Hi, we keep getting the same request from small breweries, dairies and a couple of labs. They have kettles, pumps and valves with female 3/4 NPT ports, and they want to break the line for cleaning after every batch. I'd like to sell a complete 3/4 inch tri-clamp union set with a male NPT thread at each end. It has to open and close by hand, without turning either pipe, and the clamp should stay in one piece when it's open. Plan on 20,000 sets a year. It has to leave the works for under 14 euros.

The flanges must match what customers already own: 50.5 mm diameter, 2.85 mm rim, 20 degree back, and a locating groove of 1.6 mm radius on a 43.5 mm circle. Threads are 3/4-14 NPT on 26.67 mm pipe. Working pressure is 10 bar of water at room temperature, and the metal should stand three times that. A 19 mm cleaning pig has to pass, and the bore should be Ra 0.8 µm or finer. They rinse with hot water, caustic or acid, wipe with 70% ethanol, and steam the line in place or autoclave it at 121 °C. Bleach is already banned on these lines. They vent and drain before opening. Closed, keep it within 120 mm along the pipe and 100 x 100 mm across it, and under 500 g, because some of it hangs on light lab tubing.

We're an ordinary stainless fittings shop: lathes, machining centres, a press, a tube bender, welding and polishing. Around us there are suppliers for sheet work, rubber and plastics, forgings, sintered parts, castings, springs, wire parts and bar stock, so pick whatever suits.

---

## What the joint has to hold

Pressure could reach the gasket's outer edge, 50 mm across, an area of 1,963 mm². The thrust parting the flanges is then 2.0 kN at 10 bar and 5.9 kN at 30 bar. The clamp must press harder than that, from a hand alone. I take 3 N m as a firm turn on a small grip.

On a greased M8 thread, 3 N m / (0.2 × 8 mm) gives a pull of about 1.9 kN. The 20 degree flange backs must multiply that.

## How to pull two flanges together by hand

| Option | At the brief's limits | Verdict |
|---|---|---|
| Two loose halves, two bolts | Strong, but two nuts to work and the clamp comes apart | Loses: must stay in one piece |
| Three segments, two hinge pins | Spreads the load more evenly, but needs another casting and rivet | Loses on cost; one hinge gives enough force |
| Two halves, one hinge, over-centre latch | A gasket 0.1 mm thicker moves the latch point about 1.2 mm, so a fixed stroke needs an adjuster | Loses |
| Two halves, one hinge, swing bolt and wing nut | The screw takes up any gasket thickness | Chosen |

The latch figure is 0.1 / 0.73 / sin 30° × 2 × 68/32. One millimetre of radial closing brings the faces 0.73 mm together (2 × tan 20°), the walls first bear 30 degrees from the halves' ends, and the bolt is 68 mm from a hinge that is 32 mm from the pipe.

## From 1.9 kN in the bolt to 9 kN on the gasket

The bolt stands 36 mm from the pipe's axis and the hinge 32 mm, so the hinge carries 1.9 × 36/32 = 2.14 kN. Each half presses on the flanges with 4.04 kN.

The channel bears over 120 degrees of each half. That makes 4.04 × 2.09/1.73 = 4.9 kN of radial load per half, and as much on each flange from the two halves. With friction of 0.15, the axial force is 4.9 / tan 28.5° = 9 kN. This is an estimate, but it is half as much again as the 30 bar thrust.

The M8 lead angle is 3.2 degrees, below the greased thread's friction angle of about 8.5 degrees, so the nut stays put. The squeezed gasket is the spring that keeps it loaded.

## A channel that lets go of a new gasket

The channel's walls lie on the flange backs with the faces 1.7 mm apart. Its floor is 53.6 mm across, 1.55 mm clear of the rims, so the gasket ends the tightening and not the metal.

A new gasket holds the faces 2.1 mm apart. The flanges then sit 0.4 / 0.73 = 0.55 mm too wide for the channel, and near the parting line they would jam sideways. I open the channel out over the last 30 degrees at each end. The flanges then rest 0.55 / sin 30° = 1.1 mm high and lift out.

## Metal where the ring bends

The two ferrules take about 250 g, so the clamp, gasket and hardware have the other 250 g. The ring is 16 mm wide and only 3.2 mm thick over the channel at its crown. Its outer arc is 33 mm in radius, set 3 mm off centre, so the section grows to 9.9 mm deep 30 degrees from the bolt end. Kept at the crown's 30 mm radius it would be 8 mm deep there. The section modulus would fall by about a third and the stress would pass the yield of hot steel.

Alone, this ring would bend with 150 to 195 MPa at 3 N m. That is under the 205 MPa of yield at 20 °C, but the hot castings yield at about 155 MPa at 150 °C. The nut's foot leaves no room for a deeper ring, so a rib 3 mm thick runs along each side of both halves.

The ribs make the section modulus 1.6 times as great. They also move the section's centre inward, which lengthens the bolt's lever by 5%. The highest stress is then 195 × 1.05 / 1.6, about 130 MPa. This is an estimate, still to be tested.

Pressed sheet is the cheap rival to casting. It needs welded lugs for the hinge and bolt, with crevices to clean. Investment casting gives the channel, cheeks, fork and slot in one piece.

## A lip that keeps the bolt in

Without a stop, the bolt could be swung out of a slackened joint that is still under pressure. The upper jaw therefore has a lip 2 mm high at its tip. As long as pressure pushes the jaw against the nut, the nut's foot stays behind the lip.

A new gasket holds the jaw 5.1 mm up at the bolt. The nut must rise by that, by the lip's 2 mm, and by 1.3 mm more for the jaw's tilt and the arc in which the nut swings. That is 8.4 mm, or 6.7 turns, so the user gives it 7. The gasket's beads are already free after about 4.

## Pivots that stay free

A plain rivet pinches the cheeks when its tail is set. These rivets have a 5 mm body and a 4 mm tail, and the shoulder bears on the inside of one cheek to take the setting force. Tongue and bolt eye are 8 mm wide in 8.5 mm gaps, with 5.2 mm holes.

The hinge rivet bends with 1.07 kN × 4.1 mm / 12.3 mm³, about 360 MPa. Annealed 304 would yield, so it must be cold-drawn wire.

## Ferrule and gasket

The bore is 21.5 mm, straight through. The barrel has 16.3 mm of thread, including one turn of run-out, and about 26 mm of plain length for a strap wrench. Wrench flats would add a milling step for a joint that is made once.

Cutting the ferrule from 52 mm bar would start with about 870 g of steel for a 123 g part, so I start from a forging. It is turned all over, and the sealing face and bore are polished.

The gasket's web is 2 mm and is squeezed 15%. Its beads have a radius of 1.65 mm in 1.6 mm grooves, so they cling while the joint is made up. FKM stands milk fat, acids and the steam temperature. Hot caustic ages it, and it is the cheap piece to replace.

## Who makes what

No chlorine cleaner is used, so 304 serves and the dearer 316 isn't needed.

| Piece | No. | Material | Process | What it asks of the shape |
|---|---|---|---|---|
| Ferrule | 2 | Stainless steel 304 | Solid forging, drilled and turned in two chuckings; groove turned with a round-nosed tool | Face, rim, bevel and bore in one holding on the barrel |
| Lower and upper half | 1 each | Stainless steel 304 (casting grade CF8) | Investment cast, pin holes drilled, polished | Rounded edges; hinge play for casting scatter |
| Wing nut | 1 | Stainless steel 304 (cast) | Investment cast, faced, drilled, tapped | Tapped hole runs out into a cross hole |
| Swing bolt | 1 | Stainless steel 304 | Cold headed, eye trimmed and drilled, thread rolled | 7.1 mm blank, near the M8 pitch diameter |
| Rivet | 2 | Stainless steel 304 | Cold headed; tail spun over at assembly | Shoulder and thinner tail |
| Gasket | 1 | Rubber FKM | Compression moulded | Parting at mid-thickness, off the sealing faces |

There is no catalogue hardware. Food-grade grease is bought for the bolt and the nut's seat; the user adds PTFE tape at the ports.

## Putting it together

1. Put the bolt's eye in the lower half's fork, push a rivet in from the side with the larger hole and spin its tail over.
2. Put the upper half's tongue between the cheeks and rivet it the same way.
3. Grease the bolt and the nut's seat, and run the nut on.
4. Press the gasket into one ferrule, bring up the other, close the clamp round them and tighten by hand.

The parts also go together by straight moves alone: lay the joined ferrules in the lower half first, then put on and rivet the upper half, and add the nut last.

## Check against the brief

| Target | Verdict |
|---|---|
| 50.5 mm flange, 3/4-14 NPT | Met: flange, rim, back and groove are drawn at the brief's sizes; 8 turns of thread before the run-out, 14.5 mm against the standard's 13.9 mm |
| By hand, no pipe turned | No pipe turned: met by layout. By hand: not shown; 3 N m takes about 130 N on each wing (3 N m / 23 mm), and if that is too much the wings must grow. The torque that seals is to be tested |
| Clamp stays in one piece | Met with the nut 7 turns back; nothing stops it being spun off after 14, so the bolt needs an end stop that still allows the 7 |
| 10 bar, metal good for 30 | To be tested; 9 kN estimated against 5.9 kN |
| 19 mm pig | 21.5 mm in the metal. The gasket may bulge inward at full torque. If all the rubber inside the groove's 43.5 mm circle moves inward at the 1.7 mm gap, a free bore of 22.6 mm leaves only 15.5 mm, and the drawn 24.6 mm leaves 18.8 mm, so the pig could catch. The bore must grow to 25 mm, which leaves 19.4 mm; lightly tightened, it may leave a shallow groove to clean. To be tested |
| Bore Ra 0.8 µm | Specified; to be tested |
| Hot water, caustic, acid, ethanol | 304 suits hot water, caustic, ethanol and nitric or phosphoric acid; gasket life in hot caustic and steam to be tested |
| 121 °C | To be tested: about 130 MPa estimated in the ribbed ring at full torque, against the hot castings' yield of about 155 MPa at 150 °C. A hand that gives over 3.6 N m would pass that, so the grip must be sized from measured hand torques. Without the ribs it would be 195 MPa, and steam would need a torque of 2 N m, which nobody can feel by hand. Autoclave with the nut slack |
| 120 mm long, 100 x 100 mm across | Met: 103.7 mm, and 87 x 77 mm with the wings at their widest |
| Under 500 g | 485 g by the volumes, about 40 g of it in the ribs; to be weighed |
| 20,000 a year | Not shown: 40,000 ferrules in two chuckings each need cycle times, and the suppliers' capacity must be asked |
| Under 14 euros | Not costed, and open until the suppliers have quoted; one hinge, 304, cast halves, forged blanks and a barrel without flats serve it |

Weak spots still open:
- The edges of the channel's lips and the tongue's blend probably yield in the skin at the first tightening. Whether they crack when tightened after every batch is to be tested.
- A bar through the nut's cross hole can bend the jaws. A smaller hole would still take a thinner bar, so the cross hole must go and the tapped hole run out at the nut's top.
- Cleaning strips the bolt's grease. Dry, the same torque gives half to two thirds of the pull, and the thread can gall. Users must regrease it after each wash, or the nut needs a non-galling alloy.
- The fork's root is round, so the corners of the bolt's eye clear it by only 0.09 mm. Casting scatter can use that up, and the eye's side play already does, so its corners must be rounded and the swing is to be tested.
- The jaw's lip holds the bolt only while the jaw presses on the nut. If stiff pipes hold the flanges together, the clamp can come off a joint that is still under pressure, so the line must be vented first. Whether a slackened joint vents before the bolt is free is to be tested, and the clamp must carry a warning to vent.

Please don't sell the set before the ribbed ring, the gasket's bore and the jaw's lip are tested: the ring and the lip guard people against hot water and steam.

design.py (build123d, millimetres) builds the pieces and their assembly, and ends with product, the parts list, where each made piece names the folder of its shop programs. Its other words: bodies: what moves as one, the first standing still; joins: how the copies of a body hold; joints: a tree, each at 0 in the pose drawn; after: joints that move first; holds_by: the pair that keeps a setting, or hand, or load; stops: copies that meet at the end of a range; order: each copy with the way it comes from, and how far; show: about six seconds of the product at work; stands: false if it is held, hung or bolted down; set: formed after fitting; comes_out: pulls right out; yearly: how many are made in a year; spec: the ratings, loads, sizes and flows of such a product; tolerances: datums, sizes and fits that matter, by piece.

FILE: design.py
"""Tri-clamp union: two 3/4 NPT male ferrules, a gasket and a single-pin clamp with a wing nut."""
from math import acos, atan2, cos, degrees, radians, sin, sqrt, tan

from build123d import *


# Ferrule: tri-clamp 50.5 flange (ISO 2852)
FLANGE_D, RIM, BEVEL = 50.5, 2.85, 20
GROOVE_D, GROOVE_R = 43.5, 1.6  # gasket groove
FERRULE_L, NECK_R, BREAK = 51, 2, 0.2
BORE_D = 21.5  # straight through to the flange
PIPE_D, NPT_TIP_D, NPT_TAPER, NPT_PITCH = 26.67, 25.9, 1 / 16, 25.4 / 14
NPT_DEPTH, NPT_FLAT, NPT_ANGLE, NPT_TURNS, NPT_CHAMFER = 1.3, 0.16, 60, 8, 1

# Gasket for the tri-clamp 50.5 groove, at its free size
GASKET_D, GASKET_BORE, WEB = 50, 24.6, 2  # the bore leaves room for the squeezed web to bulge inward
BEAD_R = GROOVE_R + 0.05  # the beads fill the grooves, and cling in an upright face
FACE_GAP = 1.7  # the web is squeezed by 15%, each bead by 0.2

# Clamp halves; places are (y, z) from the pipe's axis
RING_R, LIP_R, EDGE_R = 30, 22, 0.8
WIDTH, SWELL, BIAS = 16, 3, 0.6
RIB_WIDTH, RIB_IN_R, RIB_OUT_R, RIB_ANGLE, RIB_END_R = 22, 21.8, 28.5, 18, 2  # across both ribs; they stiffen the ring
CHANNEL_D, CHANNEL_R = 53.6, 0.8
SEAT_ANGLE, WALL_RELIEF, FLOOR_RELIEF = 30, 1.3, 0.7  # the channel opens out from this angle to each end
HINGE, BOSS_R, CHEEK_TOP, CHEEK_ANGLE, HEEL_ANGLE, SHOULDER = Vector(32, 1), 5.2, 105, -20, 12.5, 5.2
HINGE_FLOOR = 5.8  # the floor between the cheeks, under the pin, stops the upper half
NECK_AT, NECK_BLEND, TONGUE_R = 4.5, 2, 1.5  # the tongue's root is blended on three sides
PIVOT, FORK_DROOP = Vector(-36, -10.5), 3
JAW_TOP, JAW_T, JAW_TIP, JAW_ANGLE = 14, 8, -44, 26
JAW_BLEND, ROOT_R, CORNER_R = 2.5, 3, 1
CATCH_TIP, CATCH_T, CATCH_H, CATCH_ROOT_R = -45, 2.5, 2, 0.5  # the upper jaw's lip keeps the bolt in while the jaw presses on the nut
SLOT, SLOT_ROOT, JAW_EDGE_R, FORK_EDGE_R, SIDE_PLAY = 8.5, -29.5, 0.2, 0.6, 0.5

# Shoulder rivets: the shoulder bears inside the tail's cheek, so that setting the tail leaves the pivot free
RIVET_HEAD_D, TAIL_HEAD_D, RIVET_HEAD_H, RIVET_EDGE_R = 5.8, 4.8, 1.2, 0.4
RIVET_D, TAIL_D, SHOULDER_BREAK = 5, 4, 0.15
PIN_HOLE, TAIL_HOLE, RUNNING_HOLE, HOLE_BREAK = 5.1, 4.1, 5.2, 0.3

# Swing bolt and wing nut: M8
BOLT_D, BOLT_PITCH, SHANK_D, PLAIN_L, EYE_D = 8, 1.25, 7.1, 9, 10.5
BOLT_L, BOLT_POINT = 42, 0.8  # inside the nut
NUT_H, BARREL_D, BARREL_H, NUT_BREAK = 32.7, 12.4, 13.2, 0.2
GRIP_L, GRIP_T, GRIP_END_T, GRIP_EDGE_R = 27, 12.5, 6, 0.9
GRIP_FOOT, GRIP_TOP, GRIP_FLAT = 22.2, 30.7, 8
CROSS_D, CROSS_Z, NUT_TURN = 13, 22, 41

SLOPE = tan(radians(BEVEL))
TAPER_L = (PIPE_D - NPT_TIP_D) / NPT_TAPER
NPT_L = (NPT_TURNS + 1) * NPT_PITCH  # with one turn of run-out
TONGUE = SLOT - SIDE_PLAY  # also the bolt's eye, across its flats
HEEL = Vector(LIP_R, 0).rotate(Axis.Z, HEEL_ANGLE)
ON_BASE = (Align.CENTER, Align.CENTER, Align.MIN)


def polar(r, angle):
    return Vector(r * cos(radians(angle)), r * sin(radians(angle)))


def corners(sketch, *points):
    return [sketch.vertices().sort_by_distance(p)[0] for p in points]


def flange_back(r):
    """The height of the flange's bevel over its face, at radius r."""
    return RIM + (FLANGE_D / 2 - r) * SLOPE


def npt_root(distance):
    """The radius of the pipe thread's root, so far from the barrel's end."""
    return (NPT_TIP_D + distance * NPT_TAPER) / 2 - NPT_DEPTH


def npt_groove():
    """The pipe thread's groove: it starts one pitch off the barrel's end, follows the taper, and climbs out in its last turn."""
    height = NPT_DEPTH + 0.1
    mouth = NPT_FLAT / 2 + height * tan(radians(NPT_ANGLE / 2))
    with BuildPart() as groove:
        with BuildLine() as path:
            for k in range(-1, NPT_TURNS + 1):
                cone = 45 if k == NPT_TURNS else degrees(atan2(NPT_TAPER, 2))
                Helix(NPT_PITCH / cos(radians(cone)), NPT_PITCH, npt_root(k * NPT_PITCH),
                      center=(0, 0, FERRULE_L - k * NPT_PITCH), direction=(0, 0, -1), cone_angle=cone)
        with BuildSketch(Plane((-npt_root(-NPT_PITCH), 0, FERRULE_L + NPT_PITCH), x_dir=(-1, 0, 0), z_dir=(0, 1, 0))):
            Polygon((0, -NPT_FLAT / 2), (height, -mouth), (height, mouth), (0, NPT_FLAT / 2), align=None)
        sweep(path=path.wire(), is_frenet=True)
    return groove.part


def make_ferrule():
    bore, pipe, rim, tip = BORE_D / 2, PIPE_D / 2, FLANGE_D / 2, NPT_TIP_D / 2
    neck = (pipe, flange_back(pipe))
    with BuildPart() as ferrule:
        with BuildSketch(Plane.XZ) as section:
            Polygon((bore, 0), (rim, 0), (rim, RIM), neck, (pipe, FERRULE_L - TAPER_L), (tip, FERRULE_L), (bore, FERRULE_L), align=None)
            fillet(corners(section, neck), NECK_R)
            chamfer(corners(section, (tip, FERRULE_L)), NPT_CHAMFER)
            chamfer(corners(section, (rim, 0), (bore, FERRULE_L)), BREAK)
            with Locations((GROOVE_D / 2, 0)):
                Circle(GROOVE_R, mode=Mode.SUBTRACT)
        revolve(axis=Axis.Z)
        add(npt_groove(), mode=Mode.SUBTRACT)
    return ferrule.part


def make_gasket():
    with BuildPart() as gasket:
        with BuildSketch(Plane.XZ):
            with Locations((GASKET_BORE / 2, 0)):
                Rectangle((GASKET_D - GASKET_BORE) / 2, WEB, align=(Align.MIN, Align.CENTER))
            with Locations((GROOVE_D / 2, 0)):
                SlotCenterToCenter(WEB, 2 * BEAD_R, rotation=90)
        revolve(axis=Axis.Z)
    return gasket.part


def back_of(side):
    """The centre of a half's outer arc, and the angle at which its straight back leaves for the hinge; side is 1 above, -1 below."""
    centre = Vector(-BIAS, -side * SWELL)
    reach = HINGE - centre
    return centre, degrees(atan2(reach.Y, reach.X) + side * acos((RING_R + SWELL - BOSS_R) / reach.length))


def shoulder_corner():
    """Where the heel's face meets the upper half's straight back."""
    back = back_of(1)[1]
    return HINGE + polar(BOSS_R, back) + polar(SHOULDER, back + 90)


def channel(wall_out=0, floor_out=0):
    """The room for two tri-clamp 50.5 flanges: its walls lie on their bevels, its floor clears their rims."""
    wall = [(FACE_GAP / 2 + flange_back(r - wall_out), r) for r in (PIPE_D / 2, CHANNEL_D / 2 + floor_out)]
    with BuildPart() as room:
        with BuildSketch() as section:
            Polygon(*wall, *[(-x, r) for x, r in reversed(wall)], align=None)
            fillet(section.vertices().group_by(Axis.Y)[-1], CHANNEL_R)
        revolve(axis=Axis.X)
    return room.part


def ribs(side):
    """The band that stands out on both sides of a half's ring; side is 1 above, -1 below."""
    start = RIB_ANGLE if side > 0 else 180 + RIB_ANGLE
    with BuildPart() as band:
        with BuildSketch(Plane.YZ) as outline:
            with BuildLine():
                inner = CenterArc((0, 0), RIB_IN_R, start, 180 - 2 * RIB_ANGLE)
                outer = CenterArc((0, 0), RIB_OUT_R, start, 180 - 2 * RIB_ANGLE)
                Line(inner @ 0, outer @ 0)
                Line(inner @ 1, outer @ 1)
            make_face()
            fillet(outline.vertices(), RIB_END_R)
        extrude(amount=RIB_WIDTH / 2, both=True)
        fillet(band.faces().filter_by(Axis.X).edges(), EDGE_R)
    return band.part


def channelled(blank, side):
    """A half with its ribs and channel. A larger channel, set off centre, relieves both ends, where a new gasket would wedge the flanges."""
    with BuildPart() as half:
        add(blank)
        add(ribs(side))
        add(channel(), mode=Mode.SUBTRACT)
        with Locations((0, 0, -side * WALL_RELIEF / sin(radians(SEAT_ANGLE)))):
            add(channel(WALL_RELIEF, FLOOR_RELIEF), mode=Mode.SUBTRACT)
    return half.part


def slotted_arc(outline, slot_edge_r):
    """A clamp half from its side outline: rounded edges, and the open slot for the bolt."""
    with BuildPart() as half:
        extrude(outline, amount=WIDTH / 2, both=True)
        fillet(half.faces().filter_by(Axis.X).edges(), EDGE_R)
        with BuildSketch():
            with Locations((0, JAW_TIP)):
                SlotOverall(2 * (SLOT_ROOT - JAW_TIP), SLOT, rotation=90)
        extrude(amount=RING_R, both=True, mode=Mode.SUBTRACT)
        fillet(half.edges(Select.NEW), slot_edge_r)
    return half.part


def lower_casting():
    centre, back = back_of(-1)
    tip, across = PIVOT + polar(JAW_TIP - PIVOT.X, FORK_DROOP), polar(JAW_T / 2, FORK_DROOP + 90)
    with BuildSketch(Plane.YZ) as outline:
        with BuildLine():
            ring = CenterArc(centre, RING_R + SWELL, 180 + JAW_ANGLE, 180 - JAW_ANGLE + back)
            boss = CenterArc(HINGE, BOSS_R, back, CHEEK_TOP - back)
            Line(ring @ 1, boss @ 0)
            cheek = TangentArc(boss @ 1, polar(LIP_R, CHEEK_ANGLE), tangent=boss % 1)
            Polyline(cheek @ 1, (0, 0), ring @ 0)
        make_face()
        with Locations(Location(tip, FORK_DROOP)):
            Rectangle(RING_R, JAW_T, align=(Align.MIN, Align.CENTER))
        Circle(LIP_R, mode=Mode.SUBTRACT)
        fillet(corners(outline, cheek @ 1, (-LIP_R, 0)), JAW_BLEND)
        fillet(corners(outline, ring @ 0 - across), ROOT_R)
        fillet(corners(outline, tip + across, tip - across), CORNER_R)
    with BuildPart() as half:
        add(slotted_arc(outline.sketch, FORK_EDGE_R))
        with BuildSketch(Plane.XZ):  # the room between the cheeks
            with Locations((0, HINGE.Y - HINGE_FLOOR)):
                RectangleRounded(SLOT, RING_R, FORK_EDGE_R, align=(Align.CENTER, Align.MIN))
        extrude(amount=-2 * RING_R, mode=Mode.SUBTRACT)
    return channelled(half.part, -1)


def upper_casting():
    centre, back = back_of(1)
    along = (shoulder_corner() - HEEL).normalized()  # the heel's face
    neck = HEEL + along * NECK_AT
    catch = CATCH_TIP + CATCH_T  # the lip's inner face
    with BuildSketch(Plane.YZ) as outline:
        with BuildLine():
            ring = CenterArc(centre, RING_R + SWELL, back, 180 - JAW_ANGLE - back)
            boss = CenterArc(HINGE, BOSS_R, 180 + HEEL_ANGLE, 180 - HEEL_ANGLE + back)
            Polyline(ring @ 1, (0, 0), HEEL, neck, boss @ 0)
            Line(boss @ 1, ring @ 0)
        make_face()
        Polygon((CATCH_TIP, JAW_TOP - JAW_T), (CATCH_TIP + RING_R, JAW_TOP - JAW_T), (CATCH_TIP + RING_R, JAW_TOP),
                (catch, JAW_TOP), (catch, JAW_TOP + CATCH_H), (CATCH_TIP, JAW_TOP + CATCH_H), align=None)
        Circle(LIP_R, mode=Mode.SUBTRACT)
        fillet(corners(outline, (-LIP_R, 0)), JAW_BLEND)
        fillet(corners(outline, (-RING_R, JAW_TOP)), ROOT_R)
        fillet(corners(outline, neck), NECK_BLEND)
        fillet(corners(outline, (catch, JAW_TOP)), CATCH_ROOT_R)
        fillet(corners(outline, (CATCH_TIP, JAW_TOP + CATCH_H), (catch, JAW_TOP + CATCH_H), (CATCH_TIP, 0), HEEL), CORNER_R)
    with BuildPart() as half:
        add(slotted_arc(outline.sketch, JAW_EDGE_R))
        with BuildSketch(Plane((0, HEEL.X, HEEL.Y + JAW_EDGE_R), x_dir=(1, 0, 0), z_dir=(0, along.X, along.Y))):  # a rebate on each side leaves the tongue
            with GridLocations(TONGUE + WIDTH, 0, 2, 1):
                RectangleRounded(WIDTH, RING_R, TONGUE_R, align=(Align.CENTER, Align.MIN))
        extrude(amount=RING_R, both=True, mode=Mode.SUBTRACT)
    return channelled(half.part, 1)


def pivoted(blank, place):
    """A piece that swings on a rivet: its hole, with a lead-in at each mouth."""
    with BuildPart() as piece:
        add(blank)
        with Locations(*[Plane((s * TONGUE / 2, place.X, place.Y), z_dir=(s, 0, 0)) for s in (1, -1)]):
            CounterSinkHole(RUNNING_HOLE / 2, RUNNING_HOLE / 2 + HOLE_BREAK, TONGUE, 90)
    return piece.part


def make_lower_half():
    with BuildPart() as half:
        add(lower_casting())
        for hole, way in ((PIN_HOLE, 1), (TAIL_HOLE, -1)):
            with BuildSketch(Plane.YZ):
                with Locations(HINGE, PIVOT):
                    Circle(hole / 2)
            extrude(amount=way * WIDTH, mode=Mode.SUBTRACT)
    return half.part


def make_upper_half():
    return pivoted(upper_casting(), HINGE)


def make_rivet():
    head, body, tail, set_head = RIVET_HEAD_D / 2, RIVET_D / 2, TAIL_D / 2, TAIL_HEAD_D / 2
    seat, top, shoulder = WIDTH / 2, WIDTH / 2 + RIVET_HEAD_H, -SLOT / 2
    with BuildPart() as rivet:
        with BuildSketch(Plane.XZ) as section:
            Polygon((0, -top), (set_head, -top), (set_head, -seat), (tail, -seat), (tail, shoulder), (body, shoulder),
                    (body, seat), (head, seat), (head, top), (0, top), align=None)
            fillet(corners(section, (head, top), (set_head, -top)), RIVET_EDGE_R)
            chamfer(corners(section, (body, shoulder)), SHOULDER_BREAK)
        revolve(axis=Axis.Z)
    return rivet.part


def make_swing_bolt():
    with BuildPart() as bolt:
        Sphere(EYE_D / 2)
        Box(TONGUE, 2 * EYE_D, 2 * EYE_D, mode=Mode.INTERSECT)
        Cylinder(SHANK_D / 2, PLAIN_L, align=ON_BASE)
        with Locations((0, 0, PLAIN_L)):
            Cylinder(BOLT_D / 2, BOLT_L - PLAIN_L, align=ON_BASE)
        chamfer(bolt.edges().sort_by(Axis.Z)[-1], BOLT_POINT)
    return pivoted(bolt.part, Vector(0, 0))


def nut_casting():
    end = GRIP_L / 2
    root = BARREL_H - (GRIP_FOOT - BARREL_H) * BARREL_D / (GRIP_L - BARREL_D)  # where the shoulders' slopes meet
    with BuildPart() as nut:
        with BuildSketch(Plane.XZ):  # the grip from the side
            with BuildLine():
                Polyline((0, root), (end, GRIP_FOOT), (end, GRIP_TOP))
                flat = Line((0, NUT_H), (GRIP_FLAT / 2, NUT_H))
                TangentArc(flat @ 1, (end, GRIP_TOP), tangent=(1, 0))
                mirror(about=Plane.YZ)
            make_face()
        extrude(amount=GRIP_T, both=True)
        with BuildSketch():  # the grip from above
            with BuildLine():
                flank = ThreePointArc((-end, GRIP_END_T / 2), (0, GRIP_T / 2), (end, GRIP_END_T / 2))
                Line(flank @ 0, (-end, 0))
                Line(flank @ 1, (end, 0))
                mirror(about=Plane.XZ)
            make_face()
        extrude(amount=2 * NUT_H, mode=Mode.INTERSECT)
        fillet(nut.edges().filter_by_position(Axis.Z, root + 1, 2 * NUT_H), GRIP_EDGE_R)
        Cylinder(BARREL_D / 2, CROSS_Z, align=ON_BASE)
        with Locations((0, 0, CROSS_Z)):
            Cylinder(CROSS_D / 2, GRIP_L, rotation=(90, 0, 0), mode=Mode.SUBTRACT)
        fillet(nut.edges(Select.NEW), GRIP_EDGE_R)
        chamfer(nut.edges().sort_by(Axis.Z)[0], NUT_BREAK)
    return nut.part


def make_wing_nut():
    with BuildPart() as nut:
        add(nut_casting())
        Cylinder(BOLT_D / 2, CROSS_Z, align=ON_BASE, mode=Mode.SUBTRACT)
    return nut.part


if __name__ == "__main__":
    ferrule, rivet = make_ferrule(), make_rivet()
    assembly = Compound(children=[
        Pos(0, 0, RING_R) * make_lower_half(),  # Lower half-1
        Pos(0, 0, RING_R) * make_upper_half(),  # Upper half-1
        *[Pos(0, p.X, RING_R + p.Y) * Rot(0, 90, 0) * rivet for p in (HINGE, PIVOT)],  # Rivet
        Pos(0, PIVOT.X, RING_R + PIVOT.Y) * make_swing_bolt(),  # Swing bolt-1
        Pos(0, PIVOT.X, RING_R + JAW_TOP) * Rot(0, 0, NUT_TURN) * make_wing_nut(),  # Wing nut-1
        *[Pos(s * FACE_GAP / 2, 0, RING_R) * Rot(0, s * 90, 0) * ferrule for s in (1, -1)],  # Ferrule
        Pos(0, 0, RING_R) * Rot(0, 90, 0) * make_gasket(),  # Gasket-1
    ])

STEEL = "stainless steel 304"  # the clamp's castings are poured in its casting grade, CF8
NUT_Z = RING_R + JAW_TOP
HINGE_AT, PIVOT_AT = [0, HINGE.X, RING_R + HINGE.Y], [0, PIVOT.X, RING_R + PIVOT.Y]
END = FACE_GAP / 2 + FERRULE_L
NUT_SLACK, NUT_OFF = 7 * 360, 14 * 360
BOLT_IN, BOLT_OUT, BOLT_STOP = -5.8, 90, 212.5
HALF_OPEN, HALF_STOP = 110, 139.5
LIFT, PART, PEEL = 35, 30, 12
# A new gasket holds the flanges wider than drawn: so high they rest in the lower half, so far the upper half stays open,
# and so many degrees before tight the nut first presses the beads, then the web
FREE_LIFT, FREE_OPEN, BEAD_TOUCH, WEB_TOUCH = 1.1, 4.3, 1460, 1100
# So far from tight a bead is home in its groove, and first meets the groove's mouth.
# Each face of the gasket is counted by itself, with the other one tight
BEAD_HOME = (WEB - FACE_GAP) / 2 + BEAD_R - GROOVE_R
BEAD_MOUTH = (WEB - FACE_GAP) / 2 + sqrt(BEAD_R**2 - GROOVE_R**2)
BEAD_PUSH = 25  # N, to press a bead home: 15 squeeze its flanks, 10 are friction
SEATING = [[BEAD_MOUTH, 0], [BEAD_HOME + 0.1, 5], [BEAD_HOME, BEAD_PUSH]]
# N mm on the nut, N in the lubricated bolt, working pressure. The ribbed ring's sections then bend with 100 to 130 MPa, under the 155 or so of yield at 150 C.
TORQUE, BOLT_PULL, BAR = 3000, 1900, 10
SLACK = {"nut": NUT_SLACK}
SWUNG = {**SLACK, "swing": BOLT_OUT}
OPENED = {**SWUNG, "hinge": HALF_OPEN}
WING = [p + q for p, q in zip(polar(GRIP_L / 2 - 2, NUT_TURN), (0, PIVOT.X, NUT_Z + GRIP_FOOT + 4))]
JAW = [WIDTH / 2, JAW_TIP + 4, NUT_Z - JAW_T / 2]
WEDGE = [["Wing nut-1", "Swing bolt-1"], ["Wing nut-1", "Upper half-1"], ["Gasket-1", "Ferrule-1"], "gasket squeeze through the clamp's wedge", "grease"]

product = {
    "name": "Tri-clamp union with 3/4 NPT male ferrules",
    "yearly": 20000,
    "pieces": {
        "Lower half": {"folder": "lower_half", "material": STEEL, "finish": "stainless steel"},
        "Upper half": {"folder": "upper_half", "material": STEEL, "finish": "stainless steel"},
        "Rivet": {"folder": "rivet", "material": STEEL, "finish": "stainless steel", "set": True},
        "Swing bolt": {"folder": "swing_bolt", "material": STEEL, "finish": "stainless steel",
                       "threads": [{"male": True, "d": BOLT_D, "pitch": BOLT_PITCH, "from": [0, 0, PLAIN_L], "to": [0, 0, BOLT_L]}]},
        "Wing nut": {"folder": "wing_nut", "material": STEEL, "finish": "stainless steel",
                     "threads": [{"male": False, "d": BOLT_D, "pitch": BOLT_PITCH, "from": [0, 0, 0], "to": [0, 0, CROSS_Z - CROSS_D / 2]}]},
        "Ferrule": {"folder": "ferrule", "material": STEEL, "finish": "stainless steel",
                    "threads": [{"male": True, "d": PIPE_D, "pitch": NPT_PITCH, "from": [0, 0, FERRULE_L], "to": [0, 0, FERRULE_L - NPT_L]}]},
        "Gasket": {"folder": "gasket", "material": "rubber FKM", "finish": "black rubber"},
    },
    "bodies": {"cradle": ["Lower half-1", "Rivet-1", "Rivet-2"], "upper half": ["Upper half-1"], "bolt": ["Swing bolt-1"], "nut": ["Wing nut-1"],
               "far ferrule": ["Ferrule-1"], "near ferrule": ["Ferrule-2"], "gasket": ["Gasket-1"]},
    "joins": [["Rivet-1", "Lower half-1", "stake"], ["Rivet-2", "Lower half-1", "stake"]],
    "joints": [
        {"name": "swing", "type": "hinge", "on": "cradle", "moves": "bolt", "at": PIVOT_AT, "axis": [1, 0, 0],
         "range": [BOLT_IN, BOLT_STOP], "after": SLACK, "holds_by": "hand"},
        {"name": "nut", "type": "screw", "on": "bolt", "moves": "nut", "at": [0, PIVOT.X, NUT_Z], "axis": [0, 0, 1], "pitch": BOLT_PITCH,
         "range": [0, NUT_OFF], "comes_out": True, "holds_by": ["Wing nut-1", "Upper half-1"]},
        {"name": "hinge", "type": "hinge", "on": "cradle", "moves": "upper half", "at": HINGE_AT, "axis": [-1, 0, 0],
         "range": [0, HALF_STOP], "after": SWUNG, "holds_by": "hand"},
        {"name": "lift", "type": "turn-slide", "on": "cradle", "moves": "far ferrule", "at": [0, 0, RING_R], "axis": [0, 0, 1], "about": [1, 0, 0],
         "range": {"slide": [0, LIFT]}, "after": OPENED, "comes_out": True, "holds_by": "hand"},
        {"name": "part", "type": "turn-slide", "on": "far ferrule", "moves": "near ferrule", "at": [0, 0, RING_R], "axis": [-1, 0, 0],
         "range": {"slide": [0, PART]}, "after": {**OPENED, "lift.slide": LIFT}, "comes_out": True},
        {"name": "peel", "type": "slide", "on": "far ferrule", "moves": "gasket", "at": [0, 0, RING_R], "axis": [-1, 0, 0],
         "range": [0, PEEL], "after": {**OPENED, "lift.slide": LIFT, "part.slide": PART}, "comes_out": True},
    ],
    "stops": [
        {"joint": "nut", "at": 0, "between": ["Wing nut-1", "Upper half-1"]},
        {"joint": "swing", "at": BOLT_IN, "between": ["Swing bolt-1", "Upper half-1"]},
        {"joint": "swing", "at": BOLT_STOP, "between": ["Swing bolt-1", "Lower half-1"]},
        {"joint": "hinge", "at": 0, "between": ["Upper half-1", "Ferrule-1"]},
        {"joint": "hinge", "at": HALF_STOP, "between": ["Upper half-1", "Lower half-1"]},
        {"joint": "lift.slide", "at": 0, "between": ["Ferrule-1", "Lower half-1"]},
        {"joint": "part.slide", "at": 0, "between": ["Ferrule-2", "Gasket-1"]},
        {"joint": "peel", "at": 0, "between": ["Gasket-1", "Ferrule-1"]},
    ],
    "order": [
        {"put": ["Lower half-1"]},
        {"put": ["Swing bolt-1"], "from": [0, -1, 0], "travel": 20},
        {"put": ["Rivet-2"], "from": [1, 0, 0], "travel": 25},
        {"group": "ferrules", "steps": [
            {"put": ["Ferrule-1"]},
            {"put": ["Gasket-1"], "from": [-1, 0, 0], "travel": PEEL},
            {"put": ["Ferrule-2"], "from": [-1, 0, 0], "travel": PEEL}]},
        {"put": ["@ferrules"], "from": [0, 0, 1], "travel": 60},
        {"put": ["Upper half-1"], "from": [0, 0, 1], "travel": 45},
        {"put": ["Rivet-1"], "from": [1, 0, 0], "travel": 25},
        {"put": ["Wing nut-1"], "from": [0, 0, 1], "travel": 25},
    ],
    "show": [
        {"move": SLACK, "seconds": 1},
        {"move": {"swing": BOLT_OUT}, "seconds": 0.5},
        {"move": {"hinge": HALF_OPEN}, "seconds": 0.6},
        {"move": {"lift.slide": LIFT}, "seconds": 0.5},
        {"move": {"part.slide": PART}, "seconds": 0.4},
        {"move": {"peel": PEEL}, "seconds": 0.4},
        {"move": {"peel": 0, "part.slide": 0}, "seconds": 0.6},
        {"move": {"lift.slide": 0}, "seconds": 0.5},
        {"move": {"hinge": 0}, "seconds": 0.6},
        {"move": {"swing": 0}, "seconds": 0.5},
        {"move": {"nut": 0}, "seconds": 1},
    ],
    "stands": False,  # the pipe line carries it
    "tolerances": {"Ferrule": {"general": "ISO 2768-mK", "datums": [[PIPE_D / 2, 0, 0], [BORE_D / 2, 0, RIM]], "features": [
        {"at": [FLANGE_D / 2, 0, RIM / 2], "size": [-0.15, 0.15]},
        {"at": [BORE_D / 2, 0, RIM], "size": "H11", "ra": 0.8},
        {"at": [PIPE_D / 2, 0, 0], "place": 0.05, "ra": 0.8}]}},
    "spec": {
        "size": [2 * END, 84.3, NUT_Z + NUT_H],
        "grams": 485,
        "mates": [["Ferrule-1", "tri-clamp 50.5"], ["Ferrule-1", "3/4 NPT"], ["Ferrule-2", "3/4 NPT"]],
        "wetted": ["Ferrule-1", "Ferrule-2", "Gasket-1"],
        "meets": ["water", "ethanol", "autoclave"],
        "range_c": [-20, 150],
        "bar": BAR,
        "flows": [{"of": "water", "bar": BAR, "in": [2 - END, 0, RING_R], "out": [END - 2, 0, RING_R], "bore": 20}],
        "loads": [{"in": "Ferrule-1", "bar": BAR}, {"joint": "nut", "newton_metres": TORQUE / 1000},
                  {"on": "Upper half-1", "newtons": BOLT_PULL, "way": [0, 0, -1], "at": [SLOT / 2 + 1, PIVOT.X, NUT_Z]}],
        "acts": [
            # The nut is only slackened, and stays on its bolt
            {"act": "loosen the wing nut", "joint": "nut", "from": 0, "to": NUT_SLACK, "grip": "Wing nut-1", "at": WING, "hold": "Lower half-1",
             "by": WEDGE, "curve": [[0, 2250], [130, 700], [360, 500], [720, 210], [WEB_TOUCH, 25], [BEAD_TOUCH, 10], [NUT_SLACK, 10]], "source": "worked"},
            {"act": "swing the bolt out", "joint": "swing", "from": 0, "to": BOLT_OUT, "grip": "Wing nut-1", "at": WING, "hold": "Lower half-1",
             "by": [["Swing bolt-1", "Rivet-2"]], "curve": [[0, 0.01], [45, -0.23], [BOLT_OUT, -0.33]], "source": "worked"},
            {"act": "open the upper half", "joint": "hinge", "from": FREE_OPEN, "to": HALF_OPEN, "grip": "Upper half-1", "at": JAW, "hold": "Lower half-1",
             "by": [["Upper half-1", "Rivet-1"]], "curve": [[FREE_OPEN, 0.31], [30, 0.2], [65, 0], [HALF_OPEN, -0.25]], "source": "worked"},
            {"act": "lift the ferrules out", "joint": "lift.slide", "from": FREE_LIFT, "to": LIFT, "grip": "Ferrule-1", "at": [25, 0, RING_R], "hold": "Lower half-1",
             "by": [["Ferrule-1", "Lower half-1"]], "curve": [[FREE_LIFT, 2.5], [LIFT, 2.5]], "source": "worked"},
            {"act": "part the ferrules", "joint": "part.slide", "from": BEAD_HOME, "to": PART, "grip": "Ferrule-2", "at": [-25, 0, RING_R], "hold": "Ferrule-1",
             "by": [["Ferrule-2", "Gasket-1"], "adhesion of the gasket"], "curve": [[BEAD_HOME, 0], [0.4, 10], [2, 0.5], [PART, 0]], "source": "guessed"},
            {"act": "peel the gasket out", "joint": "peel", "from": BEAD_HOME, "to": PEEL, "grip": "Gasket-1", "at": [0, 0, RING_R + GASKET_D / 2], "hold": "Ferrule-1",
             "by": [["Gasket-1", "Ferrule-1"], "adhesion of the gasket"], "curve": [[BEAD_HOME, 0], [0.5, 4], [2, 0.2], [PEEL, 0]], "source": "guessed"},
            {"act": "seat the gasket", "joint": "peel", "from": PEEL, "to": BEAD_HOME, "grip": "Gasket-1", "at": [0, 0, RING_R + GASKET_D / 2], "hold": "Ferrule-1",
             "by": [["Gasket-1", "Ferrule-1"]], "curve": [[PEEL, 0], *SEATING], "source": "worked"},
            {"act": "mate the ferrules", "joint": "part.slide", "from": PART, "to": BEAD_HOME, "grip": "Ferrule-2", "at": [-25, 0, RING_R], "hold": "Ferrule-1",
             "by": [["Ferrule-2", "Gasket-1"]], "curve": [[PART, 0], *SEATING], "source": "worked"},
            {"act": "lay the ferrules in the clamp", "joint": "lift.slide", "from": LIFT, "to": FREE_LIFT, "grip": "Ferrule-1", "at": [25, 0, RING_R], "hold": "Lower half-1",
             "by": [["Ferrule-1", "Lower half-1"]], "curve": [[LIFT, -2.5], [FREE_LIFT, -2.5]], "source": "worked"},
            {"act": "close the upper half", "joint": "hinge", "from": HALF_OPEN, "to": FREE_OPEN, "grip": "Upper half-1", "at": JAW, "hold": "Lower half-1",
             "by": [["Upper half-1", "Rivet-1"]], "curve": [[HALF_OPEN, 0.25], [65, 0], [30, -0.2], [FREE_OPEN, -0.31]], "source": "worked"},
            {"act": "swing the bolt in", "joint": "swing", "from": BOLT_OUT, "to": 0, "grip": "Wing nut-1", "at": WING, "hold": "Lower half-1",
             "by": [["Swing bolt-1", "Rivet-2"]], "curve": [[BOLT_OUT, 0.34], [45, 0.24], [0, 0.01]], "source": "worked"},
            {"act": "tighten the wing nut", "joint": "nut", "from": NUT_SLACK, "to": 0, "grip": "Wing nut-1", "at": WING, "hold": "Lower half-1",
             "by": WEDGE, "curve": [[NUT_SLACK, 10], [BEAD_TOUCH, 10], [WEB_TOUCH, 60], [720, 750], [360, 1800], [0, TORQUE]], "source": "worked"},
        ],
    },
}
